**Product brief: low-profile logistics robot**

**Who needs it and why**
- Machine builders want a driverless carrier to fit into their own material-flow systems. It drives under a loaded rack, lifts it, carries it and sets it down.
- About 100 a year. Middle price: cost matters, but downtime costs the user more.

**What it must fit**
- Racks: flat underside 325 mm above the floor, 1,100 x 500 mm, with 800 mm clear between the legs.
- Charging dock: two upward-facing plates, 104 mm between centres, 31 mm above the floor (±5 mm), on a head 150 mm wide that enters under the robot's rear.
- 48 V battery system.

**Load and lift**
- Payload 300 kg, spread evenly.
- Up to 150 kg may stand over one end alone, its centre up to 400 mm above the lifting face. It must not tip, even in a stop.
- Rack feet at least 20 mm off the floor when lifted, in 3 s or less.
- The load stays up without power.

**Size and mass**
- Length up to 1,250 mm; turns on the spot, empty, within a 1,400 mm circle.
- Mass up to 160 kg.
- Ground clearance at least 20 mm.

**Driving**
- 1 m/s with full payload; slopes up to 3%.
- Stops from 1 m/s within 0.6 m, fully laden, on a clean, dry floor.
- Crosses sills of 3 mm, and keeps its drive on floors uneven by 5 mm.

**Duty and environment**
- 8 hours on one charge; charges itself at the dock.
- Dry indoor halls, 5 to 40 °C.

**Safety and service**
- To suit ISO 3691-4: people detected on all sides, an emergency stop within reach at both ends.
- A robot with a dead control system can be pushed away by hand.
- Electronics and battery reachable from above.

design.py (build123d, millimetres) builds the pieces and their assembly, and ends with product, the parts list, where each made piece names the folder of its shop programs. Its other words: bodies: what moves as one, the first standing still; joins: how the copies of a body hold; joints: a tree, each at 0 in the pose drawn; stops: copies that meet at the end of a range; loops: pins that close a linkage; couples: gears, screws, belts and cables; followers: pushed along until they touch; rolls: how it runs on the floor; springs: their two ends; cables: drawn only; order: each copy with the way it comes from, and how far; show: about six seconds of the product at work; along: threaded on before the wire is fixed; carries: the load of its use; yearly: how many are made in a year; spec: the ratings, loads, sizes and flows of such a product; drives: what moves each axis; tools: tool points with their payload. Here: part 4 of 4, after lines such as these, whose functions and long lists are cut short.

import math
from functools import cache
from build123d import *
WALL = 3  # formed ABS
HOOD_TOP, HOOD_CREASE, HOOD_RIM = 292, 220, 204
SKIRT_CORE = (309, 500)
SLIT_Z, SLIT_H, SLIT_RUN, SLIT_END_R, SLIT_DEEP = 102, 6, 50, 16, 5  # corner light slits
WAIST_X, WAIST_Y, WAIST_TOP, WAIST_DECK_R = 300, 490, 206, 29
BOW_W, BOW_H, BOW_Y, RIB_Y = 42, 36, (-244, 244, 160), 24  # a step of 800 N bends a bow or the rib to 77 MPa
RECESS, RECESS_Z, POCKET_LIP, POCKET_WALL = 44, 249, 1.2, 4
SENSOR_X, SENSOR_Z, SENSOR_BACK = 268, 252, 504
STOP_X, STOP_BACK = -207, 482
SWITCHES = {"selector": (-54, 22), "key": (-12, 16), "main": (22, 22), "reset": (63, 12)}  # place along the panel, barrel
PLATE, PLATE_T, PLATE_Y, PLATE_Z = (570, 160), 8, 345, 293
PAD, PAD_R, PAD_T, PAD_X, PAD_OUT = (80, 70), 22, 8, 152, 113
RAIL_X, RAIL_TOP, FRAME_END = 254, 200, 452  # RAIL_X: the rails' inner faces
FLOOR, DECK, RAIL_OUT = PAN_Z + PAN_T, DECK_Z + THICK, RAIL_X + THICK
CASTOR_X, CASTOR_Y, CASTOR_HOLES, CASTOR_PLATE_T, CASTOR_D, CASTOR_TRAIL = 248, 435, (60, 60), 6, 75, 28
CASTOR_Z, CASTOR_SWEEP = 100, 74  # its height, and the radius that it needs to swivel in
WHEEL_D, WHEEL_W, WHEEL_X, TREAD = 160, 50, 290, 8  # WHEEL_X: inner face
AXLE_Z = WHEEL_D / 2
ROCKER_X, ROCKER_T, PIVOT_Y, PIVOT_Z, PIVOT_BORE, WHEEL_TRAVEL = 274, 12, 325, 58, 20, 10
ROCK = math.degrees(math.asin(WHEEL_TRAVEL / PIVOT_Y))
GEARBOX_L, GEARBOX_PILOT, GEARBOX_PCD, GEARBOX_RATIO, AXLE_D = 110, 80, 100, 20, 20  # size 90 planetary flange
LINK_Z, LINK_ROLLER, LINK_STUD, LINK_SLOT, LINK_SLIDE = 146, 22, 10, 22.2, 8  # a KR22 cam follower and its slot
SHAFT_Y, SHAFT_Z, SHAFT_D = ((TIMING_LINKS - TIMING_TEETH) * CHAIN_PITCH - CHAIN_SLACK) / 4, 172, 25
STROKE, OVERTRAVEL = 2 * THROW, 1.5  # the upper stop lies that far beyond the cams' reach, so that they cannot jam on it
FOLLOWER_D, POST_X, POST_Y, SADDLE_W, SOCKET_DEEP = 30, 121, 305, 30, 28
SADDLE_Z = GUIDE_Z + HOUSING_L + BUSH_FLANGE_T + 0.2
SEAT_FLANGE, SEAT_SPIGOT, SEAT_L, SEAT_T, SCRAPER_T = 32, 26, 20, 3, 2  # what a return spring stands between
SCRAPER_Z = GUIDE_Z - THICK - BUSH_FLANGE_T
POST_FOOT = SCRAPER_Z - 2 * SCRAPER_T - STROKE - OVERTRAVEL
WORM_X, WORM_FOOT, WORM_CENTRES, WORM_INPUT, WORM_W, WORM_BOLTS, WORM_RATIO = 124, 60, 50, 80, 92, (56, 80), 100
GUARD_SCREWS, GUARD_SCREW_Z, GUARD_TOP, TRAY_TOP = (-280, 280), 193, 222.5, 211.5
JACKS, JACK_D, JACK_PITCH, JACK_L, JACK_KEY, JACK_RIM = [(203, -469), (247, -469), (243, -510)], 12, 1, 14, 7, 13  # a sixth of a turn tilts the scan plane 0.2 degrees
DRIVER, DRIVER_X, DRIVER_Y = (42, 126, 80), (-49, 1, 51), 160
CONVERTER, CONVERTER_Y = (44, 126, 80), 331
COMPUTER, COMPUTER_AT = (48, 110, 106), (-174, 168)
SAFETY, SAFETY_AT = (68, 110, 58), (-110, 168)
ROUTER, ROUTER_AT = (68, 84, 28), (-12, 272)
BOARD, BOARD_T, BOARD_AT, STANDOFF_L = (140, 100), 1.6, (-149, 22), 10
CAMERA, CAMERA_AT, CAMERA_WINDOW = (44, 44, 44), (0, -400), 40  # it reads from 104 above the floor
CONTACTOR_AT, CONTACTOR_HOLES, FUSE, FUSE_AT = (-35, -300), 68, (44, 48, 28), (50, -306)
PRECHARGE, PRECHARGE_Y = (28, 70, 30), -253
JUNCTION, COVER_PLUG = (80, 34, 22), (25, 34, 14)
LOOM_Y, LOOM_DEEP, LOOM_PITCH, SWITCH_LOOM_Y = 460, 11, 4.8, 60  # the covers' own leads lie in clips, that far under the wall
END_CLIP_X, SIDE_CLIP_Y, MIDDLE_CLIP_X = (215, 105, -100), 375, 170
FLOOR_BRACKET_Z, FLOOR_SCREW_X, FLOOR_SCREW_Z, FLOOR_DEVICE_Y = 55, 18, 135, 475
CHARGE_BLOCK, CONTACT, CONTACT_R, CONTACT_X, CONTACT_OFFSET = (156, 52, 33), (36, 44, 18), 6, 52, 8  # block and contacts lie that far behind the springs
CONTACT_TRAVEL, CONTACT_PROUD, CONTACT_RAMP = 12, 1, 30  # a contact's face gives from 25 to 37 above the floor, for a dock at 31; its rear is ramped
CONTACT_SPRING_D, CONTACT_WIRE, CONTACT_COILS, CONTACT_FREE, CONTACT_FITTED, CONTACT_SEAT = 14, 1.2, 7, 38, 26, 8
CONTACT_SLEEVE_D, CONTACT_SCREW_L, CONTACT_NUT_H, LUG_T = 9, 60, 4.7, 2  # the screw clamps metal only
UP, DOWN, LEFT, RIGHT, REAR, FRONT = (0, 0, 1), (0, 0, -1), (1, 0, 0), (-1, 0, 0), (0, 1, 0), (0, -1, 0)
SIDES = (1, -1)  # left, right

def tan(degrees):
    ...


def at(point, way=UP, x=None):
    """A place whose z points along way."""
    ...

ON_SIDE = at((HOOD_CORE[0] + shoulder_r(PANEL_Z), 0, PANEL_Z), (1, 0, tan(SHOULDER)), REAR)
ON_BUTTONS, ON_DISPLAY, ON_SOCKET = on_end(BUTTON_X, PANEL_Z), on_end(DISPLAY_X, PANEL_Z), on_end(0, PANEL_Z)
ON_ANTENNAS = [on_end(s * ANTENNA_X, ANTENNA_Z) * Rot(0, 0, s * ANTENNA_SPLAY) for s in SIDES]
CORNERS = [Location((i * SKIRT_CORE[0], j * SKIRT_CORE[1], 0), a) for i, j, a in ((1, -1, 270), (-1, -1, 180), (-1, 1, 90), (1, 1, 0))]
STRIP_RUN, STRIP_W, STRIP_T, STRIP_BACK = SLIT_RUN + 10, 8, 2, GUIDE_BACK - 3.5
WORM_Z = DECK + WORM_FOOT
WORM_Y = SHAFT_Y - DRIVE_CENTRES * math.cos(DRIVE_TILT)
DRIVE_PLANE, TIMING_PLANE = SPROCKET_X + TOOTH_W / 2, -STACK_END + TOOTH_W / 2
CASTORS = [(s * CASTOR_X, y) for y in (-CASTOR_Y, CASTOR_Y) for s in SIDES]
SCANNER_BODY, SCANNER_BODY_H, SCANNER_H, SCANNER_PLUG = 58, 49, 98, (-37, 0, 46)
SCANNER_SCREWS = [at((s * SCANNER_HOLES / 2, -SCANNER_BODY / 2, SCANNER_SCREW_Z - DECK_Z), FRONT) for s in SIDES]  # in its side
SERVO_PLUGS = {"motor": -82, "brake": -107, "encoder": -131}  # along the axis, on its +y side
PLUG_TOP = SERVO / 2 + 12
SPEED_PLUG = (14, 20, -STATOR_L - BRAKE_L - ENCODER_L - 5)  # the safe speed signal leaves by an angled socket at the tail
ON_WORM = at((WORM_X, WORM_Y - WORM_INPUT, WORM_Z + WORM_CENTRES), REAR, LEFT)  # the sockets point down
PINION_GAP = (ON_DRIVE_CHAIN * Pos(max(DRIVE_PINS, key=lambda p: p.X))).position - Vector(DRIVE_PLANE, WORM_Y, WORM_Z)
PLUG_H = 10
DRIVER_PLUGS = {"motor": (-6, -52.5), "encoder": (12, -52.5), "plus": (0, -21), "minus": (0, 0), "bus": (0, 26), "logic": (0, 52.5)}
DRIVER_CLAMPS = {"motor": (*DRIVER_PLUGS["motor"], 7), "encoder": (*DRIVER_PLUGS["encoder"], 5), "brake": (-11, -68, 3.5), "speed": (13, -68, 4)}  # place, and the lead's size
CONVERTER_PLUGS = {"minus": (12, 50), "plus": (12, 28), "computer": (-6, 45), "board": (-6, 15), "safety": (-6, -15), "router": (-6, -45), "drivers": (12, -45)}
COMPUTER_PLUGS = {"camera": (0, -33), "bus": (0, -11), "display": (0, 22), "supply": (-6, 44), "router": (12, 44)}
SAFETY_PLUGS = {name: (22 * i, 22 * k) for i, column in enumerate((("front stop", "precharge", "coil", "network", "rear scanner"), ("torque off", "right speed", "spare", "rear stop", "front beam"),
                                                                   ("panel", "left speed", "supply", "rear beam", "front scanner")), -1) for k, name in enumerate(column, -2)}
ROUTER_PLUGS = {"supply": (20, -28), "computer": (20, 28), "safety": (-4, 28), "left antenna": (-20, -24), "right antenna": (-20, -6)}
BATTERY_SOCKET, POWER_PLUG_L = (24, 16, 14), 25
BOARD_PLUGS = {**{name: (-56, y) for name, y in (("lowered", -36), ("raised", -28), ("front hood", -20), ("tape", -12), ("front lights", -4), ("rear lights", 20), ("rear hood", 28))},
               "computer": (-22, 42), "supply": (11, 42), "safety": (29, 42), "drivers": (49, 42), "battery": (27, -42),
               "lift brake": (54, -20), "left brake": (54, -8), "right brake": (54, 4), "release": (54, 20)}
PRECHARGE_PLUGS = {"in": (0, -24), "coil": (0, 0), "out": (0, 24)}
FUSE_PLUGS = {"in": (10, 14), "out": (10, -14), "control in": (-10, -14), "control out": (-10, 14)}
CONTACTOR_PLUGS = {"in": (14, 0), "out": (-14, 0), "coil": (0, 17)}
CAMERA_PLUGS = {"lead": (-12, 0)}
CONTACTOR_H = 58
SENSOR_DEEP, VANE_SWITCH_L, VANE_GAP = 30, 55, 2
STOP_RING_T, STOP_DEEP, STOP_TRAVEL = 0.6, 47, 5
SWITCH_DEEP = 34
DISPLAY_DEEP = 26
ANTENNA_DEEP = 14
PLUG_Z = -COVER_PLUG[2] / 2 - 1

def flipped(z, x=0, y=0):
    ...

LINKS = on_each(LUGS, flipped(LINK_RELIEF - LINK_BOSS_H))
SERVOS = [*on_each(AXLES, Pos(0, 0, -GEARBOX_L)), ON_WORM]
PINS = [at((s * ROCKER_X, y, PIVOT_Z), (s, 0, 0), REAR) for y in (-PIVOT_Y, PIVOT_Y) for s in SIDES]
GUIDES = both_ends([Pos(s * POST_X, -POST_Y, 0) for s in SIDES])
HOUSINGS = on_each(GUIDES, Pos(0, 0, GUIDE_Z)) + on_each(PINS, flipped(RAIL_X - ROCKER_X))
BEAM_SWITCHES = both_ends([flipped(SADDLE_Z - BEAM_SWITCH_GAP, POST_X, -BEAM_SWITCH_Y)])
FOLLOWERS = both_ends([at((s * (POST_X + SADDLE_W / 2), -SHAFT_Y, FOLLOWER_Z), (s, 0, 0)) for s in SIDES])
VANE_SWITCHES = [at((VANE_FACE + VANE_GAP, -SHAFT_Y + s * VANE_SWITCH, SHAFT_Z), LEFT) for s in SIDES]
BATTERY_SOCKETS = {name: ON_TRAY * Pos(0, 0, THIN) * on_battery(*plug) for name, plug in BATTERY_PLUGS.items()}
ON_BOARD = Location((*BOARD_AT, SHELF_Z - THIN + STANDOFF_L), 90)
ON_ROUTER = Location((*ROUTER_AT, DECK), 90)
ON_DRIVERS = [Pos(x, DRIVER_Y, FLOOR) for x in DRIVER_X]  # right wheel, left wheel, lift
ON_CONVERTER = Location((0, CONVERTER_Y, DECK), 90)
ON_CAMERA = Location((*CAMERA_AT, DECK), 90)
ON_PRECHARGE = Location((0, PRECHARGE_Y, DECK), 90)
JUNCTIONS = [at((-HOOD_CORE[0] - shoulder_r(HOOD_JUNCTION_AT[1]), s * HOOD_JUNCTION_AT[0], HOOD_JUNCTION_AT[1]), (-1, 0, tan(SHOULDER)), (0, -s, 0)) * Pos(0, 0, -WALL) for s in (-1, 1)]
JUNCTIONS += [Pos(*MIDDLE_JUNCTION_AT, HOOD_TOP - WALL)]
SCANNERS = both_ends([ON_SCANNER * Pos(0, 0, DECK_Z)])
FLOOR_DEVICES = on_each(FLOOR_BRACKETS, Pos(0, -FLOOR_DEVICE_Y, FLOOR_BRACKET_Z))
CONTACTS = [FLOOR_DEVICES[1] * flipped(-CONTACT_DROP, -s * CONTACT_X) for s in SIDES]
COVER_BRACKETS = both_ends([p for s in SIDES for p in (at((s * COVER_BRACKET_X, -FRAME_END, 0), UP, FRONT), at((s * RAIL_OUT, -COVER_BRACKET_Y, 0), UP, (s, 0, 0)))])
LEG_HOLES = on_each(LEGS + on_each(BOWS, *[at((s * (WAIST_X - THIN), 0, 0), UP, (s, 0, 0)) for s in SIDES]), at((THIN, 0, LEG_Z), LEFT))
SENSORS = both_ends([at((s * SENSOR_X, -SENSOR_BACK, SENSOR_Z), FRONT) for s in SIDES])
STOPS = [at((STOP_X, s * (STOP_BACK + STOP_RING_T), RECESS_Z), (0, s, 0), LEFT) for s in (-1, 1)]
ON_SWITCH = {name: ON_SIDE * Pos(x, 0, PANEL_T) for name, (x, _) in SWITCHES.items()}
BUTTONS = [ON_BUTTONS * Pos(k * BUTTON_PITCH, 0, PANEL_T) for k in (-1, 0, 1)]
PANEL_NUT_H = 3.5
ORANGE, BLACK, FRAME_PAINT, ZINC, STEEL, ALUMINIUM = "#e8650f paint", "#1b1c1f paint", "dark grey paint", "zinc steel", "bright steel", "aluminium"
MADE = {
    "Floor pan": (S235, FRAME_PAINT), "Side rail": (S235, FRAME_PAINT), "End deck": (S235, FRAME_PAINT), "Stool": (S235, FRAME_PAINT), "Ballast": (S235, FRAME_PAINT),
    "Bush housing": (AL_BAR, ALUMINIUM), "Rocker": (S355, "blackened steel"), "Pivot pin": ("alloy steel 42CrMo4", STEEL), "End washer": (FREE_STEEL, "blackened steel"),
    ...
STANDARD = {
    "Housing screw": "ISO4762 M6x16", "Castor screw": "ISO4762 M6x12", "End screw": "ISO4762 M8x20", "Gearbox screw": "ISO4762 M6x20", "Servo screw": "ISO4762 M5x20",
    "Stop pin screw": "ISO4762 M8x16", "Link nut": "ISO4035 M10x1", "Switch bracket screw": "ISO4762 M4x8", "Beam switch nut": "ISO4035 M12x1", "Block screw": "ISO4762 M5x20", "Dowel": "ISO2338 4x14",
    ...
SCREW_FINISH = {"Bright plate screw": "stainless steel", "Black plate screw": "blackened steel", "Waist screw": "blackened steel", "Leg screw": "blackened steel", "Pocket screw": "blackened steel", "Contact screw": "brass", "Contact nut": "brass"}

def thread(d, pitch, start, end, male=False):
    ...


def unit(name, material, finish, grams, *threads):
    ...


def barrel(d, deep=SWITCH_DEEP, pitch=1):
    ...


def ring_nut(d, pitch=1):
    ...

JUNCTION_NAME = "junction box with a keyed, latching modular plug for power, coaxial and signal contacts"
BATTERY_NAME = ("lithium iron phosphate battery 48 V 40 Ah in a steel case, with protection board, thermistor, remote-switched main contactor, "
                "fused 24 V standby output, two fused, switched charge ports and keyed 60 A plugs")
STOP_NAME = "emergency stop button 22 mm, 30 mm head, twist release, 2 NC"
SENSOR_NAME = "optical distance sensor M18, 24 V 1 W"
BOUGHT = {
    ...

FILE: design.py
    "Cable lug": unit("pair of crimp ring lugs M5, 6 mm2", "copper", "tin", 1.2),  # only their eyes are drawn
    "Contactor": unit("sealed DC contactor 100 A, coil 24 V 2 W, mirror contact", "PA6", "black plastic", 350),
    "Precharge unit": unit("precharge unit: relay with coil 24 V 1 W and resistor 22 ohm 25 W", "aluminium", ALUMINIUM, 90),
    "Junction box": unit(JUNCTION_NAME, "PA6", "grey plastic", 60), "Cover plug": unit(JUNCTION_NAME, "PA6", "black plastic", 25),
    "Computer": unit("fanless navigation computer 24 V 25 W with CAN and inertial unit", "aluminium", "grey paint", 800),
    "Safety controller": unit("two-channel safety controller with speed monitor for two encoders, 24 V 5 W", "PC", "yellow plastic", 300), "Router": unit("wireless router 24 V 5 W", "aluminium", "#2d5fa8 paint", 180),
    "Battery": unit(BATTERY_NAME, "steel", "#33465c paint", 19000), "Battery plug": unit(BATTERY_NAME, "PA6", "orange plastic", 15),
    "Jack screw": unit("hollow jack screw M12 x 1 x 14, hexagon 7 right through", "steel", "blackened steel", 8, thread(JACK_D, JACK_PITCH, (0, 0, 0), (0, 0, JACK_L), male=True)),
    "Scanner": unit("safety laser scanner, 270 degrees, 24 V 4 W", "PC", "black plastic", 280, *[thread(4, 0.7, p.position, (p * Pos(0, 0, -10)).position) for p in SCANNER_SCREWS]),
    "Tape sensor": unit("magnetic tape guide sensor 24 V 1 W", "ABS", "black plastic", 150, *[thread(4, 0.7, (s * FLOOR_SCREW_X, 0, 0), (s * FLOOR_SCREW_X, 0, -15)) for s in SIDES]),
    "Light strip": unit("flexible self-adhesive LED strip 24 V 1.5 W", "silicone", "white plastic", 4),
    "Optical sensor": unit(SENSOR_NAME, "PBT", "black plastic", 25, barrel(18, SENSOR_DEEP)), "Sensor lens": unit(SENSOR_NAME, "glass", "chrome", 1), "Sensor nut": ring_nut(18),
    "Stop button ring": unit("emergency stop legend ring 40 x 22", "PC", "yellow plastic", 1), "Stop button body": unit(STOP_NAME, "PA6", "black plastic", 14, barrel(22, 13, 1.5)),
    "Stop button head": unit(STOP_NAME, "PA6", "red plastic", 9), "Stop button contacts": unit(STOP_NAME, "PA6", "grey plastic", 28),
    "Mode selector": unit("selector switch 22 mm, three positions, 24 V 3 A", "PA6", "black plastic", 25, barrel(22, pitch=1.5)),
    "Key switch": unit("key switch 16 mm, three poles, spring return, 24 V 3 A", "PA6", "black plastic", 18, barrel(16)),
    "Main switch": unit("rotary switch 22 mm, off and on, 24 V 3 A", "PA6", "black plastic", 30, barrel(22, pitch=1.5)),
    "Reset button": unit("black plastic push button M12, raised head, 24 V 2 A", "PA6", "black plastic", 7, barrel(12)),
    "Push button": unit("plastic push button M16, flat head, 24 V 3 A", "PA6", "dark grey plastic", 12, barrel(16)),
    "Charging socket": unit("capped charging socket 22 mm, 60 V 25 A", "PA6", "black plastic", 30, barrel(22, pitch=1.5)),
    "Display": unit("touch display 4 inch, 24 V 3 W", "PC", "black plastic", 150),
    "Antenna": unit("swivel antenna 2.4 and 5 GHz on an SMA bulkhead", "TPE", "black plastic", 12, barrel(6.35, ANTENNA_DEEP, 0.7)),
    "Antenna nut": unit("SMA bulkhead nut 1/4-36", "brass", "brass", 1, thread(6.35, 0.7, (0, 0, 0), (0, 0, PANEL_NUT_H))),
    "Panel nut M12": ring_nut(12), "Panel nut M16": ring_nut(16), "Panel nut M22": ring_nut(22, 1.5),
}

pieces = {name: {"folder": name.lower().replace(" ", "_"), "material": material, "finish": finish} for name, (material, finish) in MADE.items()}
pieces |= {name: {"bought": size, **({"finish": SCREW_FINISH[name]} if name in SCREW_FINISH else {})} for name, size in STANDARD.items()} | BOUGHT


def one(name, *numbers):
    return [f"{name}-{n}" for n in numbers]


def span(name, first, last):
    return one(name, *range(first, last + 1))


def share(name, k, count, skip=0):
    """The k-th lot of count copies, k from 1, after skip others."""
    return span(name, skip + (k - 1) * count + 1, skip + k * count)


def each(k, *names):
    return [f"{name}-{k}" for name in names]


def put(names, way, travel):
    return {"put": names, "from": [round(v, 6) for v in way], "travel": travel}


def first(*names):
    return {"put": list(names)}


def group(name, steps, way, travel):
    return [{"group": name, "steps": steps}, put(["@" + name], way, travel)]


def out_of(place, sign=1):
    return tuple(Plane(place).z_dir * sign)


def against(way):
    return tuple(-v for v in way)


def hinge(name, on, point, axis, **more):
    return {"name": name, "type": "hinge", "on": on, "moves": name, "at": list(point), "axis": list(axis), **more}


SIDE_NAMES, END_NAMES = ("left", "right"), ("front", "rear")
SERVO_CASE = ("Servo stator", "Servo brake", "Servo encoder")
bodies, joins, joints, stops, loops, couples, followers, springs, drives, order = {"frame": ["Floor pan-1"]}, [], [], [], [], [], [], [], [], []

# ---- frame: MIG fillet welds, the ends of the decks' lips included, which carry half the cams' load; then guides, pivots and the brackets that the bogies pass
# Pressed bushes and clinch parts are drawn at their nominal size, without the catalogue's oversize
joins += [["Floor pan-1", c, "weld"] for c in ("Stool-1", "End deck-1", "End deck-2", "Side rail-1", "Side rail-2")] + [["Stool-1", "End deck-2", "weld"]]
joins += [[rail, deck, "weld"] for rail in span("Side rail", 1, 2) for deck in span("End deck", 1, 2)]
order += [first("Floor pan-1"), put(span("End deck", 1, 2), UP, 80), put(["Stool-1"], UP, 150), put(["Side rail-1"], LEFT, 40), put(["Side rail-2"], RIGHT, 40)]
for k, way in enumerate((FRONT, REAR), 1):
    joins += [[*each(k, "Scanner bracket", name), "weld"] for name in ("End deck", "Side rail")]
    order += [put(each(k, "Scanner bracket"), way, 30)]
for k, place in enumerate(HOUSINGS, 1):
    joins += [[bush, f"Bush housing-{k}", "press"] for bush in share("Bush", k, 2)]
    steps = [first(f"Bush housing-{k}"), put(one("Bush", 2 * k - 1), out_of(place), 30), put(one("Bush", 2 * k), out_of(place, -1), 30)]
    order += [{"group": f"housing {k}", "steps": steps}]
    order += [put([f"@housing {k}"], UP, 120) if k <= 4 else {"put": [f"@housing {k}"], "path": [list(Vector(out_of(place)) * 9.5), [0, 0, -100]]}]
    order += [put(share("Housing screw", k, 4), out_of(place, -1), 30)]
for k, place in enumerate(COVER_BRACKETS, 1):
    order += [put(each(k, "Cover bracket"), Plane(place).x_dir, 90), put(share("Cover bracket screw", k, 2), Plane(place).x_dir, 90)]


def end_fixing(n):
    return each(n, "End washer", "Lock washer", "End screw")


def stacked(names, way, travel=30):
    return [put([name], way, travel) for name in names]


def servo_steps(k, way):
    return group(f"servo {k}", [first(*each(k, *SERVO_CASE, "Servo rotor")), put(each(k, "Small key"), Plane(SERVOS[k - 1]).x_dir, 40)], way, 50) + [put(share("Servo screw", k, 4), way, 150)]


def lever_steps(n, plate, out, *welded):
    """The n-th lever: its shelf and lug are MIG fillet welded, then its pivot pin goes in."""
    return [{"group": f"lever {n}", "steps": [first(plate), put(each(n, "Castor shelf"), DOWN, 30), *[put([c], against(out), 30) for c in welded]]},
            first(f"@lever {n}"), put(each(n, "Pivot pin"), against(out), 30), *stacked(end_fixing(2 * n - 1), out)]


def pivot_screw(n, back):
    return [*stacked(end_fixing(2 * n)[:2], back, 5), put(each(2 * n, "End screw"), back, 30)]


# ---- bogies: floor and load set their joints. A side's rocker is lever k, its balance arm lever k + 2
for k, (side, s) in enumerate(zip(SIDE_NAMES, SIDES), 1):
    out, back, rocker, arm, wheel, rotor, link = (s, 0, 0), (-s, 0, 0), *[f"{side} {name}" for name in ("rocker", "arm", "wheel", "rotor", "link roller")]
    for n, lever, plate in ((k, rocker, f"Rocker-{k}"), (k + 2, arm, f"Balance arm-{k}")):
        bodies[lever] = [plate, *each(n, "Pivot pin", "Castor shelf", "Castor plate"), *share("Castor screw", n, 4), *end_fixing(2 * n - 1), *end_fixing(2 * n)]
        joins += [[f"Pivot pin-{n}", plate, "press"], [f"Castor shelf-{n}", plate, "weld"]]
    bodies[rocker] += each(k, "Gearbox case", *SERVO_CASE) + share("Gearbox screw", k, 4) + share("Servo screw", k, 4)
    bodies[arm] += each(k, "Link lug", "Link stud", "Link lock washer", "Link nut")
    bodies[link] = each(k, "Link roller")
    bodies[wheel] = each(k, "Wheel hub", "Tyre", "Gearbox output", "Wheel key") + end_fixing(8 + k)
    bodies[rotor] = each(k, "Servo rotor", "Small key", "Gearbox input")
    joins += [[*each(k, "Link lug", "Balance arm"), "weld"], [*each(k, "Tyre", "Wheel hub"), "overmould"], [*each(k, "Stop ring", "Stop pin"), "glue"]]
    joints += [hinge(rocker, "frame", PINS[k - 1].position, LEFT, range=[-ROCK, ROCK], holds_by="load"), hinge(arm, "frame", PINS[k + 1].position, LEFT), hinge(link, arm, LINKS[k - 1].position, LEFT),
               hinge(wheel, rocker, (s * WHEEL_X, 0, AXLE_Z), LEFT), hinge(rotor, rocker, (s * (ROCKER_X - GEARBOX_L), 0, AXLE_Z), LEFT)]
    loops += [{"between": [rocker, link], "type": "slot", "at": [s * (ROCKER_X + ROCKER_T / 2), 0, LINK_Z], "axis": list(LEFT), "along": list(REAR)}]
    stops += [{"joint": rocker, "at": a, "between": each(k, "Rocker", "Stop ring")} for a in (-ROCK, ROCK)]
    couples += [{"follows": rotor, "drive": wheel, "ratio": GEARBOX_RATIO, "between": each(k, "Gearbox input", "Gearbox output"), "unit": True}]
    # 1.27 N m (3.8 peak) x 20 x 0.9; 3000 rpm / 20 is 1.26 m/s
    drives += [{"joint": wheel, "by": each(k, "Servo stator", "Servo rotor"), "rated": 23, "peak": 68, "speed": 900, "brake": True}]
    order += group(f"{side} stop", [first(f"Stop pin-{k}"), put(each(k, "Stop ring"), out, 20)], out, 40) + [put(each(k, "Stop pin screw"), back, 30)]
    order += group(f"{side} balance", [*lever_steps(k + 2, f"Balance arm-{k}", out, f"Link lug-{k}"),
                                       put(each(k, "Link stud", "Link roller"), out, 40), *stacked(each(k, "Link lock washer", "Link nut"), back)], out, 180) + pivot_screw(k + 2, back)
    order += group(f"{side} drive", [
        *lever_steps(k, f"Rocker-{k}", out),
        put(each(k, "Gearbox case", "Gearbox input", "Gearbox output"), back, 70), put(share("Gearbox screw", k, 4), back, 120), *servo_steps(k, back),
        put(each(k, "Wheel key"), (0, s, 0), 60), *group(f"{side} tyred wheel", [first(f"Wheel hub-{k}"), put(each(k, "Tyre"), out, 60)], out, 60),
        *stacked(end_fixing(8 + k), out, 40)], out, 330) + pivot_screw(k, back)
for k, ((x, y), lever) in enumerate(zip(CASTORS, [f"{side} {name}" for name in ("rocker", "arm") for side in SIDE_NAMES]), 1):
    bodies |= {f"castor {k}": each(k, "Castor fork"), f"castor wheels {k}": share("Castor wheel", k, 2)}
    joints += [hinge(f"castor {k}", lever, (x, y, CASTOR_Z), UP), hinge(f"castor wheels {k}", f"castor {k}", (x, y + CASTOR_TRAIL, CASTOR_D / 2), LEFT)]
    order += [put(each(k, "Castor plate", "Castor fork") + share("Castor wheel", k, 2), DOWN, 110), put(share("Castor screw", k, 4), DOWN, 100)]

# ---- ballast, and what lies under the camshafts
order += [put(span("Ballast", 1, 2), DOWN, 110), put(span("Ballast screw", 1, 8), DOWN, 100)]
order += [put(["Floor camera-1"], UP, 120), put(span("Unit screw", 1, 2), UP, 120)]
for k in (1, 2):
    order += group(f"beam switch {k}", [first(f"Switch bracket-{k}"), put(each(k, "Beam switch"), UP, 60), put(one("Beam switch nut", 2 * k - 1), UP, 40), put(one("Beam switch nut", 2 * k), DOWN, 30)], UP, 120)
    order += [put(share("Switch bracket screw", k, 2), UP, 120)]

# ---- camshafts: they turn so that the timing chain pulls with its upper run
SHAFT_NAMES, SHAFT_ENDS = ("front camshaft", "lift"), [["Vane-1", "Sleeve-9"], ["Timing sprocket-1"], ["Drive sprocket-1"], ["Timing sprocket-2"]]
for k, (name, y) in enumerate(zip(SHAFT_NAMES, (-SHAFT_Y, SHAFT_Y)), 1):
    bodies[name], steps = each(k, "Camshaft"), [first(f"Camshaft-{k}")]
    for n, s in zip((2 * k - 1, 2 * k), SIDES):
        out, driver = (s, 0, 0), f"Sprocket key-{n - 1}" if n > 1 else "Vane sleeve-1"
        bodies[name] += each(n, "Cam key", "Cam", "Sleeve", "Bearing inner ring") + [f"Sleeve-{4 + n}", driver, *SHAFT_ENDS[n - 1]] + end_fixing(10 + n)
        joins += [[f"Bearing inner ring-{n}", f"Camshaft-{k}", "press"]]
        steps += [put(each(n, "Cam key"), DOWN, 30), put(each(n, "Cam"), out, 100), put(each(n, "Sleeve"), out, 80),
                  *group(f"bearing {n}", [first(f"Bearing block-{n}"), put(each(n, "Bearing inner ring", "Bearing outer ring"), against(out), 30)], out, 70),
                  put(one("Sleeve", 4 + n), out, 50), put([driver], DOWN if n > 1 else out, 40), *stacked(SHAFT_ENDS[n - 1], out, 40), *stacked(end_fixing(10 + n), out)]
    joints += [hinge(name, "frame", (0, y, SHAFT_Z), RIGHT, **({"range": [0, 180]} if name == "lift" else {}))]
    joins += [[dowel, f"End deck-{k}", "press"] for dowel in share("Dowel", k, 4)]
    order += [put(share("Dowel", k, 4), UP, 20)] + group(f"{END_NAMES[k - 1]} shaft", steps, UP, 120) + [put(share("Block screw", k, 4), UP, 100)]
order += [put(one("Vane switch nut", 1, 3), RIGHT, 10), put(span("Vane switch", 1, 2), LEFT, 60), put(one("Vane switch nut", 2, 4), LEFT, 30)]

# ---- lift drive
bodies |= {"pinion": each(1, "Worm wheel", "Pinion spacer", "Pinion key", "Pinion") + end_fixing(15), "lift rotor": ["Servo rotor-3", "Small key-3", "Worm-1"]}
joints += [hinge("pinion", "frame", (WORM_X, WORM_Y, WORM_Z), LEFT), hinge("lift rotor", "frame", ON_WORM.position, REAR)]
couples += [{"follows": "front camshaft", "drive": "lift", "between": span("Timing sprocket", 1, 2), "belt": "Timing chain-1"},
            {"follows": "pinion", "drive": "lift", "between": ["Pinion-1", "Drive sprocket-1"], "belt": "Drive chain-1"},
            {"follows": "lift rotor", "drive": "pinion", "ratio": WORM_RATIO, "between": ["Worm-1", "Worm wheel-1"], "unit": True}]
# 1.27 N m x 100 x 0.4 x 39 / 17 x 0.95; the driver limits the peak to 80 N m at the worm wheel; 3000 rpm / 229 lifts in 2.3 s
drives += [{"joint": "lift", "by": each(3, "Servo stator", "Servo rotor"), "rated": 110, "peak": 174, "speed": 78, "brake": True}]
order += group("lift gearmotor", [first("Worm case-1", "Worm-1", "Worm wheel-1"), *servo_steps(3, FRONT), put(["Pinion spacer-1"], LEFT, 60), put(["Pinion key-1"], PINION_GAP.normalized(), 30),
                                  *stacked(["Pinion-1", *end_fixing(15)], LEFT, 40)], UP, 150)
# each chain is laid on open and closed by its connecting link
order += [put(span("Slot washer", 1, 4), DOWN, 100), put(span("Worm case screw", 1, 4), DOWN, 100), {"put": ["Drive chain-1"], "in_place": "wound"}, {"put": ["Timing chain-1"], "in_place": "wound"},
          {"put": ["Chain shoe-1"], "path": [[60, 0, 0], [0, 0, 150]]}, put(span("Large washer", 1, 2), LEFT, 20), put(span("Shoe screw", 1, 2), LEFT, 60), put(span("Blind grommet", 1, 4), DOWN, 20)]
for k, (name, s) in enumerate((("Chain guard", -1), ("Cable tray", 1)), 1):
    joins += [[c, f"{name}-1", "press"] for c in share("Clinch nut", k, 2)]
    order += group(name.lower(), [first(f"{name}-1"), put(share("Clinch nut", k, 2), (-s, 0, 0), 10)], UP, 100) + [put(share("Guard screw", k, 2), (s, 0, 0), 30)]

order += [put(each(1, "Fuse holder", "Contactor", "Converter", "Precharge unit", "Router"), UP, 120), put(span("Unit screw", 3, 10) + span("Contactor screw", 1, 2), UP, 120)]

# ---- lift beams: the cams push a beam up; its 8 kg and two springs bring it down. It is screwed on while its posts stand in their guides, which lines them up
for k, (end, y) in enumerate(zip(END_NAMES, (-SHAFT_Y, SHAFT_Y)), 1):
    beam = f"{end} beam"
    bodies[beam] = each(k, "Load plate", "Lift beam") + share("Saddle screw", k, 6) + share("Bright plate screw", k, 4) + share("Black plate screw", k, 6)
    joints += [{"name": beam, "type": "slide", "on": "frame", "moves": beam, "at": [0, math.copysign(POST_Y, y), SADDLE_Z], "axis": list(UP), "range": [0, STROKE + OVERTRAVEL]}]
    followers += [{"joint": beam, "between": [f"Follower roller-{2 * k - 1}", f"Cam-{3 * k - 2}"], "toward": -1}]
    stops += [{"joint": beam, "at": 0, "between": [f"Mirrored saddle-{k}", f"Bush-{4 * k - 1}"]}, {"joint": beam, "at": STROKE + OVERTRAVEL, "between": each(2 * k, "Spring seat", "Scraper ring")}]
    for n, saddle in zip((2 * k - 1, 2 * k), each(k, "Saddle", "Mirrored saddle")):
        bodies[beam] += [saddle, *each(n, "Guide post", "Post screw", "Follower stud", "Follower lock washer", "Follower nut", "Pad", "Spring seat"), *end_fixing(15 + n)[1:]]
        x, y, _ = GUIDES[n - 1].position
        springs += [{"copy": f"Return spring-{n}", "from": [beam, [x, y, POST_FOOT - SEAT_L]], "to": ["frame", [x, y, SCRAPER_Z - SCRAPER_T]]}]
        bodies[f"roller {n}"] = each(n, "Follower roller")
        joints += [hinge(f"roller {n}", beam, FOLLOWERS[n - 1].position, LEFT)]
        joins += [[f"Pad-{n}", f"Load plate-{k}", "glue"]]
        order += group(f"saddle {n}", [first(saddle), put(each(n, "Guide post"), DOWN, 40), put(each(n, "Post screw"), UP, 70), put(each(n, "Follower stud", "Follower roller"), out_of(FOLLOWERS[n - 1]), 40),
                                       *stacked(each(n, "Follower lock washer", "Follower nut"), out_of(FOLLOWERS[n - 1], -1))], UP, 200)
        order += stacked(each(n, "Scraper ring", "Return spring", "Spring seat") + end_fixing(15 + n)[1:], DOWN, 70)
    order += [put(each(k, "Lift beam"), UP, 60), put(share("Saddle screw", k, 6), UP, 30)]

# ---- electrics
joins += [[c, "Control shelf-1", "press"] for c in span("Standoff", 1, 6)]
order += [put(span("Servo driver", 1, 3) + each(1, "Computer", "Safety controller"), UP, 280), put(span("Floor unit screw", 1, 10), UP, 280)]
order += group("shelf", [first("Control shelf-1"), put(span("Standoff", 1, 6), DOWN, 20)], UP, 280) + [put(span("Shelf screw", 1, 4), UP, 280)]
order += [put(["Interface board-1"], UP, 120), put(span("Board screw", 1, 6), UP, 120), put(["Battery tray-1"], UP, 280), put(["Battery-1"], UP, 280)]
order += [put(["Battery plug-1"], LEFT, 20), put(["Battery plug-2"], RIGHT, 20)]
joins += [[c, "Battery strap-1", "glue"] for c in span("Battery cushion", 1, 2)]
order += group("strap", [first("Battery strap-1"), put(span("Battery cushion", 1, 2), DOWN, 250)], UP, 280) + [put(span("Strap screw", 1, 4), UP, 280)]
steps = [first("Charging block-1")]

for k, (side, place) in enumerate(zip(SIDE_NAMES, CONTACTS), 1):
    contact, (x, y, z) = f"{side} contact", place.position
    bodies[contact] = each(k, "Charging contact", "Contact screw", "Contact sleeve", "Contact washer", "Cable lug") + one("Contact nut", k, k + 2)
    joints += [{"name": contact, "type": "slide", "on": "frame", "moves": contact, "at": [x, y, z], "axis": list(UP), "range": [0, CONTACT_TRAVEL]}]
    stops += [{"joint": contact, "at": a, "between": [f"{name}-{k}", "Charging block-1"]} for a, name in ((0, "Contact washer"), (CONTACT_TRAVEL, "Charging contact"))]
    springs += [{"copy": f"Contact spring-{k}", "from": [contact, [x, y, z - CONTACT_SEAT]], "to": ["frame", [x, y, z - CONTACT_SEAT + CONTACT_FITTED]]}]
    steps += stacked(each(k, "Contact spring", "Contact sleeve", "Charging contact", "Contact screw"), DOWN, 70) + stacked(each(k, "Contact washer", "Contact nut", "Cable lug") + one("Contact nut", k + 2), UP, 20)
order += [{"group": "charging", "steps": steps}]
for k, (end, s) in enumerate(zip(END_NAMES, (-1, 1)), 1):
    side = out_of(SCANNERS[k - 1] * SCANNER_SCREWS[0])
    order += group(f"{end} scanner", [first(f"Scanner cradle-{k}"), put(share("Jack screw", k, 3), DOWN, 20), put(each(k, "Scanner"), against(side), 40), put(share("Scanner screw", k, 2), side, 20)], UP, 110)
    order += [put(share(name, k, 3), UP, 60) for name in ("Cradle washer", "Cradle screw")]
    order += group(f"{end} floor device", [first(f"Floor bracket-{k}"), put(["Tape sensor-1" if k == 1 else "@charging"], DOWN, 30), put(share("Floor device screw", k, 2), UP, 110)], (0, s, 0), 50)
    order += [put(share(name, k, 2), (0, s, 0), 50) for name in ("Floor bracket washer", "Floor bracket screw")]

# ---- covers
order += [put(each(1, "Bottom band", "Rear band"), DOWN, 80), *[put(span(name, 1, 8), DOWN, 30) for name in ("Cover sleeve", "Band washer", "Band screw")]]
for k, end in enumerate(END_NAMES, 1):
    steps = [first(f"Skirt-{k}"), put(share("Skirt nut", k, 2), DOWN, 20)]
    joins += [[c, f"Skirt-{k}", "press"] for c in share("Skirt nut", k, 2)]
    for n in (2 * k - 1, 2 * k):
        inward = Vector(-1, -1).rotate(Axis.Z, CORNERS[n - 1].orientation.Z).normalized()
        joins += [[f"Light guide-{n}", f"Skirt-{k}", "glue"], [*each(n, "Light carrier", "Light guide"), "glue"], [*each(n, "Light strip", "Light carrier"), "glue"]]
        steps += [put(each(n, "Light guide"), inward, 60), *group(f"light {n}", [first(f"Light carrier-{n}"), put(each(n, "Light strip"), -inward, 60)], inward, 60)]
    order += group(f"{end} skirt", steps + [put(each(k, "Scanner bezel"), UP, 20), put(share("Panel screw", k, 2, 8), UP, 20), put(share("Small nut", k, 2, 8), DOWN, 20)], UP, 250)
order += [put(span("Cover sleeve", 9, 16), UP, 20)] + [put(each(k, name), UP, 150) for name in ("Waist side", "Waist end") for k in (1, 2)] + [put(span("Waist screw", 1, 12), UP, 60)]


def fitted(device, nuts, place):
    return [put(device, out_of(place), 60), put(nuts, out_of(place, -1), 45)]


HOODS = ["Front hood-1", "Rear hood-1", "Middle cover-1"]
hood_steps = {hood: [first(hood)] for hood in HOODS}
for k, (hood, s) in enumerate(zip(HOODS, (-1, 1)), 1):
    out, back, head = (0, s, 0), (0, -s, 0), f"{END_NAMES[k - 1]} stop button"
    joins += [[c, hood, "glue"] for c in share("Sensor pocket", k, 2) + each(k, "Stop pocket")]
    bodies[head] = each(k, "Stop button head")
    joints += [{"name": head, "type": "slide", "on": "frame", "moves": head, "at": list(STOPS[k - 1].position), "axis": list(back), "range": [0, STOP_TRAVEL]}]
    joins += [[c, f"Stop pocket-{k}", "press"] for c in share("Pocket insert", k, 2)]
    hood_steps[hood] += [put(share("Sensor pocket", k, 2), back, 40), *group(f"stop pocket {k}", [first(f"Stop pocket-{k}"), put(share("Pocket insert", k, 2), out, 20)], back, 40)]
    for n in (2 * k - 1, 2 * k):
        hood_steps[hood] += fitted(each(n, "Optical sensor", "Sensor lens"), each(n, "Sensor nut"), SENSORS[n - 1])
    hood_steps[hood] += [put(each(k, "Stop button ring"), out, 70), *fitted(each(k, "Stop button body", "Stop button head"), each(k, "Panel nut M22"), STOPS[k - 1]), put(each(k, "Stop button contacts"), back, 20)]
hood_steps["Rear hood-1"] += [put(["Button panel-1"], out_of(ON_BUTTONS), 20), *fitted(span("Panel screw", 5, 8), span("Small nut", 5, 8), ON_BUTTONS), *fitted(span("Push button", 1, 3), span("Panel nut M16", 2, 4), ON_BUTTONS),
                              put(["Display-1"], out_of(ON_DISPLAY), 40), *fitted(span("Display screw", 1, 4), span("Small nut", 13, 16), ON_DISPLAY),
                              *fitted(["Charging socket-1", *span("Antenna", 1, 2)], ["Panel nut M22-5", *span("Antenna nut", 1, 2)], ON_SOCKET)]
hood_steps["Middle cover-1"] += [put(["Switch panel-1"], out_of(ON_SIDE), 20), *fitted(span("Panel screw", 1, 4), span("Small nut", 1, 4), ON_SIDE),
                                 *fitted(each(1, "Mode selector", "Key switch", "Main switch", "Reset button"), span("Panel nut M22", 3, 4) + each(1, "Panel nut M16", "Panel nut M12"), ON_SIDE)]
CARRIERS = [(f"Hood leg-{n}", HOODS[(n - 1) // 2], [n]) for n in range(1, 5)]
CARRIERS += [(name, HOODS[min(n, 3) - 1], [2 * n + 3, 2 * n + 4]) for n, name in enumerate([*span("Hood bow", 1, 3), "Shallow bow-1"], 1)]
TAPES = dict(zip([*span("Hood bow", 1, 3), "Shallow bow-1", "Cover rib-1"], span("Bonding tape", 1, 5)))
for n, tape in enumerate(TAPES.values(), 1):
    hood = HOODS[min(n, 3) - 1]
    joins += [[tape, hood, "glue"]]
    hood_steps[hood] += [put([tape], DOWN, 110)]
joins += [["Cover rib-1", TAPES["Cover rib-1"], "glue"]]
for carrier, hood, holes in CARRIERS:
    joins += [[carrier, TAPES.get(carrier, hood), "glue"], *[[f"Clinch nut-{4 + n}", carrier, "press"] for n in holes]]
    hood_steps[hood] += group(carrier.lower(), [first(carrier), *[put(one("Clinch nut", 4 + n), out_of(LEG_HOLES[n - 1], -1), 10) for n in holes]], DOWN, 110)
# The hoods are seated first, and plugged in from the open middle. The middle cover is plugged in while it is held above the robot; its plug is listed with its box
for k, (hood, bonded) in enumerate(zip(HOODS, (span("Cable clip", 1, 4), span("Cable clip", 5, 8), ["Cable clip-9", "Cover rib-1"])), 1):
    joins += [[c, hood, "glue"] for c in bonded + each(k, "Junction box") if c not in TAPES]
    steps = hood_steps[hood] + [put(bonded + each(k, "Junction box"), DOWN, 110)]
    plug = [{"put": each(k, "Cover plug"), "path": [[round(v) for v in Plane(JUNCTIONS[k - 1]).x_dir * 35], [0, 0, 110 if k < 3 else -110]]}]
    order += group(hood[:-2].lower(), steps, UP, 150) + plug if k < 3 else group(hood[:-2].lower(), steps + plug, UP, 150)
order += [put(each(k, "Leg screw"), out_of(place), 70) for k, place in enumerate(LEG_HOLES, 1)] + [put(share("Pocket screw", k, 2), way, 70) for k, way in enumerate((FRONT, REAR), 1)]
for k, end in enumerate(END_NAMES, 1):
    order += group(f"{end} plate", [first(f"Load plate-{k}"), put(share("Pad", k, 2), UP, 20)], UP, 30) + [put(share("Bright plate screw", k, 4) + share("Black plate screw", k, 6), UP, 30)]

# ---- harness
# It is tied through the slots of chain guard and cable tray; the ties are not drawn
BEND, FLEX = 3.2, 7  # bend radius in cable diameters, at rest and where a rocker flexes it
RED, BLACK_CORE, POWER, SIGNAL, NETWORK, SAFE = "red rubber", "black rubber", "orange rubber", "grey rubber", "green rubber", "yellow rubber"
LANE_Z, TRAY_Z, UPPER_Z, FEED_Z, CROSS_Z = GUARD_TOP + 2.5, TRAY_TOP + 3.5, 231, 236, 257  # on the chain guard, in the tray, the two layers above the lanes, and over the roof
SUPPLY_Z, UNDER_BOW_Z = 222, HOOD_TOP - WALL - BOW_H - 7
LANE_X, UPPER_X = [TIMING_PLANE - 6 * k for k in range(5)], [TIMING_PLANE + 14 - 4.5 * k for k in range(4)]
TRAY_X = [RAIL_X - out for out in (26, 19, 13, 7.5)]
CROSS_Y, BUS_X, LOW_Z = 272, -187, 134  # signals cross the front deck at CROSS_Y, power runs beside the shelf's legs, and the floor devices' leads lie low outside the decks' lips
PLUG_TURN_Y, MIDDLE_LOOP = 190, (205, CROSS_Z)  # where the hoods' cables turn in between two bows; where the middle cover's service loop turns, and the height that it comes back at


def to(**coordinates):
    return coordinates


def over(end):
    return to(x=end.position.X, y=end.position.Y)


def into(end, axis):
    """Along one axis, until it is level with the socket."""
    return {axis: getattr(end.position, axis.upper())}


def along(place, distance):
    return dict(zip("xyz", (place * Pos(0, 0, distance)).position))


def lead(d, finish, start, end, *moves, on="frame"):
    """A cable from the socket start, which is on the body on, round the corners that the moves reach (r: with that radius), to the socket end."""
    corners = [start.position]
    for move in moves:
        corners.append(Vector(*[move.get(axis, value) for axis, value in zip("xyz", corners[-1])]))
    corners.append(end.position)
    points = [(corners[0], (corners[1] - corners[0]).normalized())]
    for a, b, c, move in zip(corners, corners[1:], corners[2:], moves):
        before, after = (b - a).normalized(), (c - b).normalized()
        reach = move.get("r", BEND * d) * tan(before.get_angle(after) / 2)
        points += [(b - before * reach, before), (b + after * reach, after)]
    points.append((corners[-1], points[-1][1]))
    return {"d": d, "finish": finish, "through": [[on if k < 2 else "frame", [round(v, 2) for v in point], [round(v, 4) for v in way]] for k, (point, way) in enumerate(points)]}


def sockets(place, plugs, height):
    return {name: place * Pos(x, y, height) for name, (x, y) in plugs.items()}


def aside(socket, x=0, y=0):
    """One of several wires in a socket."""
    return socket * Pos(x, y)


def rear_of(place, deep=SWITCH_DEEP):
    return place * flipped(-deep)


battery = {name: socket * Pos(0, 0, POWER_PLUG_L * (name in ("plus", "minus"))) for name, socket in BATTERY_SOCKETS.items()}
fuse, contactor = sockets(Pos(*FUSE_AT, DECK), FUSE_PLUGS, FUSE[2] + PLUG_H), sockets(Pos(*CONTACTOR_AT, DECK), CONTACTOR_PLUGS, CONTACTOR_H + PLUG_H)
converter, board = sockets(ON_CONVERTER, CONVERTER_PLUGS, CONVERTER[2] + PLUG_H), sockets(ON_BOARD, BOARD_PLUGS, BOARD_T)
computer, safety = sockets(Pos(*COMPUTER_AT, FLOOR), COMPUTER_PLUGS, COMPUTER[2] + PLUG_H), sockets(Pos(*SAFETY_AT, FLOOR), SAFETY_PLUGS, SAFETY[2] + PLUG_H)
router = sockets(ON_ROUTER, ROUTER_PLUGS, ROUTER[2] + PLUG_H)
drivers = [sockets(place, DRIVER_PLUGS, DRIVER[2] + PLUG_H) for place in ON_DRIVERS]
left_servo, right_servo, lift_servo = [{name: place * at((0, PLUG_TOP, z), REAR) for name, z in SERVO_PLUGS.items()} for place in SERVOS]
precharge = sockets(ON_PRECHARGE, PRECHARGE_PLUGS, PRECHARGE[2] + PLUG_H)
camera = sockets(ON_CAMERA, CAMERA_PLUGS, CAMERA[2] + PLUG_H)
studs = [place * Pos(0, 0, CONTACT[2] - CONTACT_SCREW_L) for place in CONTACTS]
tape_plug = FLOOR_DEVICES[0] * Pos(CONTACT_X, 0, PLUG_H)
scanner_plugs = [place * Pos(SCANNER_PLUG) for place in SCANNERS]
stop_plugs = [Pos(STOP_X - 9.85, s * (STOP_BACK - STOP_DEEP + 12), RECESS_Z + 6) for s in (-1, 1)]
sensor_plugs = [rear_of(place, SENSOR_DEEP) for place in SENSORS]
buttons = [rear_of(place) for place in BUTTONS]
display_plug, charge_plug = rear_of(ON_DISPLAY * Pos(0, 12), DISPLAY_DEEP), rear_of(ON_SOCKET)


def strip_end(x, y, across):
    """The wires of a light strip: at the end of its leg across the body, or of the one along it."""
    out = STRIP_BACK + STRIP_T
    return Pos(x * (SKIRT_CORE[0] + (-STRIP_RUN if across else out)), y * (SKIRT_CORE[1] + (out if across else -STRIP_RUN)), SLIT_Z)


def lane(socket, k, way=-1):
    """From a socket of the board, slanting to the front or the rear, onto the k-th lane of the chain guard."""
    return [to(z=LANE_Z), to(x=LANE_X[k], y=socket.position.Y + way * 0.6 * (socket.position.X - LANE_X[k]))]


def arch(driver, name, top):
    """The loop that takes a rocker's travel: up from the servo, over, and down into a driver's clamp."""
    x, y, d = DRIVER_CLAMPS[name]
    return [to(z=top, r=FLEX * d), over(ON_DRIVERS[driver] * Pos(x, y)) | to(r=FLEX * d)]


def in_clips(d, finish, k, slot, start, *moves, short=False):
    """A lead of the k-th hood: it rises into its slot of the bundle (three rows of three, from the top), and runs under the top and the right shoulder to the junction box.
    A short one joins at the shoulder."""
    s, out, up = 2 * k - 1, LOOM_PITCH * (slot % 3 - 1), LOOM_PITCH * (1 - slot // 3)
    gland, y = JUNCTIONS[k] * Pos(-JUNCTION[0] / 2, s * up, out - LOOM_DEEP), s * (LOOM_Y + out)
    rise = [to(y=y) if moves else along(start, (y - start.position.Y) / out_of(start)[1]), to(z=HOOD_TOP - WALL - LOOM_DEEP + up), to(x=-SENSOR_X - out - up)]
    return lead(d, finish, start, gland, *moves, *rise * (not short), to(x=gland.position.X, y=s * (SIDE_CLIP_Y + 45 + out - up), z=gland.position.Z))


def from_plug(k, pin):
    """Where a cable leaves the k-th cover's plug; on a hood the pins count up the shoulder."""
    return JUNCTIONS[k] * Pos(JUNCTION[0] / 2 + COVER_PLUG[0], (pin if k else -pin) * LOOM_PITCH, PLUG_Z)


def from_hood(d, finish, k, pin, end, *moves):
    return lead(d, finish, from_plug(k, pin), end, to(y=(2 * k - 1) * (PLUG_TURN_Y + 2 * (pin % 2))), *moves)


def from_cover(d, finish, pin, end, *moves):
    """The middle cover's service loop lets it rise 250. It lies between rib and bow, on the lift motor's case."""
    return lead(d, finish, from_plug(2, pin), end, to(x=MIDDLE_LOOP[0]), to(z=MIDDLE_LOOP[1]), *moves)


# Rails
#   48 V, 25 A (60 A for seconds): battery - 60 A fuse - contactor - three drivers; 10 mm2, links 6 mm2; minus straight from the battery.
#     The main switch works the battery's own contactor, on its 24 V standby output: with it off, no power cable is live.
#   48 V, 5 A: through a 10 A fuse to the converter and the precharge unit, whose 22 ohm fill the drivers with 2.4 A at most.
#     Its relay and the contactor each have a safe output and a cable of their own. The safety controller closes the relay first, and the contactor 1 s later,
#     15 time constants of 3 mF, if the drivers report a full link; it opens both together, and reads the mirror contact before the next start.
#   24 V, 10 A: converter to computer (1 A), safety controller (with scanners and coils 0.9 A), router (0.2 A), interface board (1.5 A) and the
#     drivers' logic (0.6 A), so that drivers and encoders stay alive when the contactor drops.
#   Charge, 58 V 20 A: floor contacts (6 mm2) and socket (4 mm2), each to a fused, switched port of its own; an idle one is dead.
# Loads and inputs
#   Right wheel, left wheel and lift motors (11 A, 33 A peak): drivers 1, 2 and 3, an orange cable each. Their encoders: the same drivers, a green cable each.
#   Three brakes (24 V 0.3 A): switches on the interface board, fed through a contact of the safety controller. They hold; the motors do the braking.
#   Safety controller, yellow cables: two stop buttons, two scanners, both wheels' safe speed signals, two beam switches, selector, key and reset.
#     It picks the scanners' fields by speed and direction, and allows only creep speed with the short field or with a beam that has stayed up.
#     A scanner trip is a watched ramp to rest under power, with the contactor closed. After a stop button's ramp (0.9 s), or if a ramp fails, it takes
#     the torque off by two lines that run through the board and on in the CAN cable, applies the brakes and drops the contactor.
#     It lets the lift run only while the scanners' fields, cut out round the rack's legs, are clear: a trip during a lift takes the torque off and applies the brakes.
#   Brake release: the key puts the battery's standby output on both wheel brakes, past converter, safety controller and processor, so that a dead
#     robot can be pushed. That output has a reserve below the pack's cut-off. The key's third pole keeps the torque off meanwhile.
#   Four optical sensors, two vane switches, tape sensor, three push buttons, four light strips, battery data: interface board, grey cables.
#   One CAN bus joins computer, battery, interface board and the three drivers; the board carries its two terminators of 120 ohm.
#   Camera and display: computer. Computer and safety controller: router, with two antennas. There is no fan.
#   All that sits on a top cover goes through that cover's junction box and plug. The hoods' leads lie in clips, and have no slack: none crosses the lift.
#   The wheel drives' leads are of drag-chain grade. Every socket of the drives has 25 of straight room for its plug.
cables = [
    lead(7, RED, battery["plus"], fuse["in"], to(x=210), to(z=192), to(y=-245), to(x=95), over(fuse["in"])),
    lead(7, RED, fuse["out"], aside(contactor["in"], y=3), to(z=209), over(aside(contactor["in"], y=3))),
    lead(7, RED, aside(contactor["out"], -2), aside(drivers[0]["plus"], -3.5), to(z=200), to(y=-250), to(x=BUS_X), to(z=141), to(y=66), to(x=-86), to(z=190), to(y=112), over(aside(drivers[0]["plus"], -3.5))),
    lead(7, BLACK_CORE, aside(battery["minus"], 4), aside(drivers[0]["minus"], -3.5), to(x=BUS_X), to(z=150), to(y=48), to(x=-86), to(z=202), to(x=-76, y=122), over(aside(drivers[0]["minus"], -3.5))),
    *[lead(d, finish, aside(a[name], 3.5), aside(b[name], -3.5), to(z=163), over(aside(b[name], -3.5)))
      for a, b in zip(drivers, drivers[1:]) for name, d, finish in (("plus", 6, RED), ("minus", 6, BLACK_CORE), ("bus", 4, NETWORK), ("logic", 4, SIGNAL))],
    lead(6, RED, aside(contactor["in"], y=-4), fuse["control in"], to(z=196), over(fuse["control in"])),
    lead(4, RED, aside(fuse["control out"], 2), converter["plus"], to(z=FEED_Z), to(y=-222), to(x=UPPER_X[1]), to(y=250), to(x=-70), over(converter["plus"])),
    lead(4, BLACK_CORE, aside(battery["minus"], -6), converter["minus"], to(x=UPPER_X[2]), to(z=FEED_Z), to(y=258), to(x=-88), over(converter["minus"])),
    lead(3, RED, aside(fuse["control out"], -3), precharge["in"], to(z=162), over(precharge["in"])),
    lead(3, RED, aside(contactor["out"], 4), precharge["out"], to(z=185), to(y=-265), over(precharge["out"])),
    lead(4, SIGNAL, converter["computer"], computer["supply"], to(z=SUPPLY_Z), to(x=-122, y=252), over(computer["supply"])),
    lead(4, SIGNAL, converter["board"], board["supply"], to(z=SUPPLY_Z), to(x=-121, y=232), to(y=100), over(board["supply"])),
    lead(4, SIGNAL, converter["safety"], safety["supply"], to(z=SUPPLY_Z), over(safety["supply"])),
    lead(4, SIGNAL, converter["router"], router["supply"], to(z=SUPPLY_Z), over(router["supply"])),
    lead(4, SIGNAL, converter["drivers"], aside(drivers[2]["logic"], 3.5), to(z=SUPPLY_Z), over(aside(drivers[2]["logic"], 3.5))),

    *[lead(DRIVER_CLAMPS[name][2], finish, servo[name], drivers[k][name], *arch(k, name, top), on=f"{side} rocker")
      for k, (side, servo) in enumerate((("right", right_servo), ("left", left_servo))) for name, finish, top in (("motor", POWER, 232), ("encoder", NETWORK, 220))],
    lead(7, POWER, lift_servo["motor"], drivers[2]["motor"], to(z=126), to(y=60), to(x=72), to(z=200), over(drivers[2]["motor"])),
    lead(5, NETWORK, lift_servo["encoder"], drivers[2]["encoder"], to(z=132), to(x=150, y=0), to(y=80), to(x=85), to(z=195), over(drivers[2]["encoder"])),
    lead(3.5, SIGNAL, right_servo["brake"], board["right brake"], *arch(0, "brake", 205), to(z=150), to(x=-94, y=86), to(z=194), over(board["right brake"]), on="right rocker"),
    lead(3.5, SIGNAL, left_servo["brake"], board["left brake"], *arch(1, "brake", 208), to(z=150), to(x=-76, y=60), to(z=190), to(x=-118, y=60), over(board["left brake"]), on="left rocker"),
    lead(3.5, SIGNAL, lift_servo["brake"], board["lift brake"], to(z=137), to(x=90, y=-45), to(x=-92), to(z=217), over(board["lift brake"])),
    lead(4, NETWORK, board["drivers"], aside(drivers[0]["bus"], -3.5), to(z=198), to(x=-76, y=158), over(aside(drivers[0]["bus"], -3.5))),
    lead(4, NETWORK, computer["bus"], board["computer"], to(z=198), to(x=-198, y=90), to(y=20), over(board["computer"])),
    lead(4, SIGNAL, battery["data"], board["battery"], to(y=-20), to(z=210), over(board["battery"])),

    lead(4, SAFE, contactor["coil"], safety["coil"], to(z=UPPER_Z), to(y=-234), to(x=UPPER_X[3]), into(safety["coil"], "y"), over(safety["coil"])),
    lead(3, SAFE, precharge["coil"], safety["precharge"], to(z=UPPER_Z), to(y=-228), to(x=UPPER_X[2]), into(safety["precharge"], "y"), over(safety["precharge"])),
    lead(5, SAFE, scanner_plugs[0], safety["front scanner"], to(z=TRAY_Z), to(x=TRAY_X[3], y=-440), into(safety["front scanner"], "y"), to(z=CROSS_Z), over(safety["front scanner"])),
    lead(5, SAFE, scanner_plugs[1], safety["rear scanner"], to(z=LANE_Z), to(x=LANE_X[0], y=440), into(safety["rear scanner"], "y"), over(safety["rear scanner"])),
    lead(3.5, SAFE, BEAM_SWITCHES[0] * Pos(0, 0, VANE_SWITCH_L), safety["front beam"], to(z=121), to(x=90, y=-322), to(x=82, y=-280), to(z=TRAY_Z), to(x=TRAY_X[2], y=-245),
         to(y=203), to(z=CROSS_Z), to(x=-70), over(safety["front beam"])),
    lead(3.5, SAFE, BEAM_SWITCHES[1] * Pos(0, 0, VANE_SWITCH_L), safety["rear beam"], to(z=121), to(x=-90, y=322), to(x=-82, y=280), to(z=150), to(x=-76, y=220), over(safety["rear beam"])),
    lead(5, SAFE, safety["torque off"], board["safety"], to(z=206), to(x=-152, y=70), over(board["safety"])),
    lead(4, SAFE, SERVOS[1] * Pos(SPEED_PLUG), safety["right speed"], *arch(0, "speed", 203), to(z=132), to(x=-70), over(safety["right speed"]), on="right rocker"),
    lead(4, SAFE, SERVOS[0] * Pos(SPEED_PLUG), safety["left speed"], *arch(1, "speed", 203), to(z=124), to(x=-66), over(safety["left speed"]), on="left rocker"),

    *[lead(3.5, SIGNAL, board[name], place * Pos(0, 0, VANE_SWITCH_L), *lane(board[name], k), to(y=6 * (2 - k) - CROSS_Y), to(x=230 - 10 * k), to(x=WAIST_X - 10, y=place.position.Y), to(z=SHAFT_Z))
      for k, (name, place) in enumerate(zip(("lowered", "raised"), VANE_SWITCHES))],
    lead(4, SIGNAL, board["tape"], tape_plug, *lane(board["tape"], 3), to(y=-FRAME_END - 15), to(z=LOW_Z), to(x=0), over(tape_plug)),
    lead(4, SIGNAL, camera["lead"], computer["camera"], to(z=UPPER_Z), to(x=10, y=-222), to(x=UPPER_X[1]), into(computer["camera"], "y"), over(computer["camera"])),
    lead(5, NETWORK, computer["router"], router["computer"], to(z=180), over(router["computer"])),
    lead(5, NETWORK, safety["network"], router["safety"], to(z=180), to(x=-118, y=218), over(router["safety"])),

    in_clips(3, SIGNAL, 1, 6, aside(buttons[2], 3.5)),
    *[lead(3, SIGNAL, aside(a, 3.5), aside(b, -3.5), along(aside(a, 3.5), 14), along(aside(b, -3.5), 14)) for a, b in zip(buttons, buttons[1:])],
    in_clips(4.5, SIGNAL, 1, 1, display_plug),
    from_hood(4.5, SIGNAL, 1, -2, computer["display"], over(computer["display"])),
    from_hood(4, SAFE, 0, 1, safety["front stop"], to(x=UPPER_X[0]), to(y=-150, z=UPPER_Z), into(safety["front stop"], "y"), over(safety["front stop"])),
    from_hood(4, SAFE, 1, -1, safety["rear stop"], over(safety["rear stop"])),
    from_hood(4, SIGNAL, 0, -1, board["front hood"], to(x=LANE_X[2]), to(y=-150, z=LANE_Z), *lane(board["front hood"], 2)[1:], over(board["front hood"])),
    from_hood(4, SIGNAL, 1, -3, board["rear hood"], to(x=LANE_X[4]), to(y=150, z=LANE_Z), *lane(board["rear hood"], 4, 1)[1:], over(board["rear hood"])),

    from_cover(3.5, SAFE, 1, safety["panel"], into(safety["panel"], "x"), over(safety["panel"])),
    from_cover(3.5, SIGNAL, 0, board["release"], to(x=-140), over(board["release"])),
    from_cover(3.5, SIGNAL, -1, battery["remote"], into(battery["remote"], "x"), to(y=60, z=UNDER_BOW_Z), to(y=-10), to(y=-35, z=battery["remote"].position.Z)),
]
for k, name in enumerate(SWITCHES):
    back, gland = rear_of(ON_SWITCH[name]), JUNCTIONS[2] * Pos(15 - 10 * k, -JUNCTION[1] / 2, 3.8 * (1.5 - k) - LOOM_DEEP)
    cables += [lead(3.5, SIGNAL if name == "main" else SAFE, back, gland, along(back, 20), into(gland, "z"), *[to(y=SWITCH_LOOM_Y)] * (k < 3), to(x=250, y=SWITCH_LOOM_Y), into(gland, "x"))]
for k, (end, y, (left, right)) in enumerate(zip(END_NAMES, (-1, 1), (sensor_plugs[:2], sensor_plugs[:1:-1]))):
    lights = board[f"{end} lights"]
    cables += [in_clips(4, SIGNAL, k, 0, left),
               in_clips(4, SIGNAL, k, 8, right, to(y=y * 456), short=True),
               in_clips(4, SAFE, k, 7, stop_plugs[k], to(x=-SENSOR_X), short=True),
               lead(3.5, SIGNAL, lights, strip_end(-1, y, False), *lane(lights, 4 - k, y), to(y=y * 375), to(x=6.5 - WAIST_X), to(z=SLIT_Z), into(strip_end(-1, y, False), "x")),
               lead(3.5, SIGNAL, strip_end(-1, y, True), strip_end(1, y, True))]
for k, (side, s, finish) in enumerate(zip(SIDE_NAMES, SIDES, (RED, BLACK_CORE))):
    antenna, whip = rear_of(ON_ANTENNAS[k], ANTENNA_DEEP), router[f"{side} antenna"]
    dock, port = aside(battery["dock"], -5 * s), aside(battery["socket"], -3 * s)
    cables += [in_clips(3, BLACK_CORE, 1, 2 + 3 * k, antenna, along(antenna, 10), to(x=s * 23, y=497)),
               from_hood(3, BLACK_CORE, 1, 3 - k, whip, into(whip, "x"), to(z=200), over(whip)),
               in_clips(4.5, finish, 1, 3 + k, aside(charge_plug, -4 * s)),
               from_hood(4.5, finish, 1, 1 - k, port, to(x=-110), to(x=-82, z=UNDER_BOW_Z + 2.5 * s), into(port, "x"), to(y=-10), to(y=-35, z=port.position.Z)),
               lead(6, finish, studs[k], dock, to(z=LOW_Z + 9 * k), to(x=TRAY_X[1 - k]), to(z=TRAY_Z), to(y=70 + 4 * k), to(x=dock.position.X, y=15), to(y=-20), into(dock, "z"), on=f"{side} contact")]

product = {
    "name": "Low under-load mobile robot",
    "yearly": 100,
    "pieces": pieces,
    "bodies": bodies,
    "joins": joins,
    "joints": joints,
    "stops": stops,
    "loops": loops,
    "couples": couples,
    "followers": followers,
    "springs": springs,
    "drives": drives,
    "tools": [{"on": f"Load plate-{k}", "at": [0, s * (PLATE_Y + PAD_OUT), PLATE_Z + PLATE_T + PAD_T], "payload_kg": 150} for k, s in ((1, -1), (2, 1))],
    "rolls": {"along": list(FRONT), "wheels": [["left wheel", "Tyre-1"], ["right wheel", "Tyre-2"], *[[f"castor wheels {k}", f"Castor wheel-{2 * k}"] for k in range(1, 5)]]},
    "cables": cables,
    "order": order,
    "carries": [{"on": span("Pad", 1, 4), "newtons": 2943}],
    "show": [{"move": {"roll": 400}, "seconds": 1.2}, {"move": {"lift": 180}, "seconds": 1.8}, {"move": {"roll": 900}, "seconds": 1.5}, {"move": {"lift": 0}, "seconds": 1.5}],
    "spec": {"grams": 157000, "volts": 48, "run_hours": 8,
             "work": [{"drive": "lift", "by": "motor", "out": "rear beam", "travel": STROKE, "newtons": 2943, "rated": 110000}]},
}
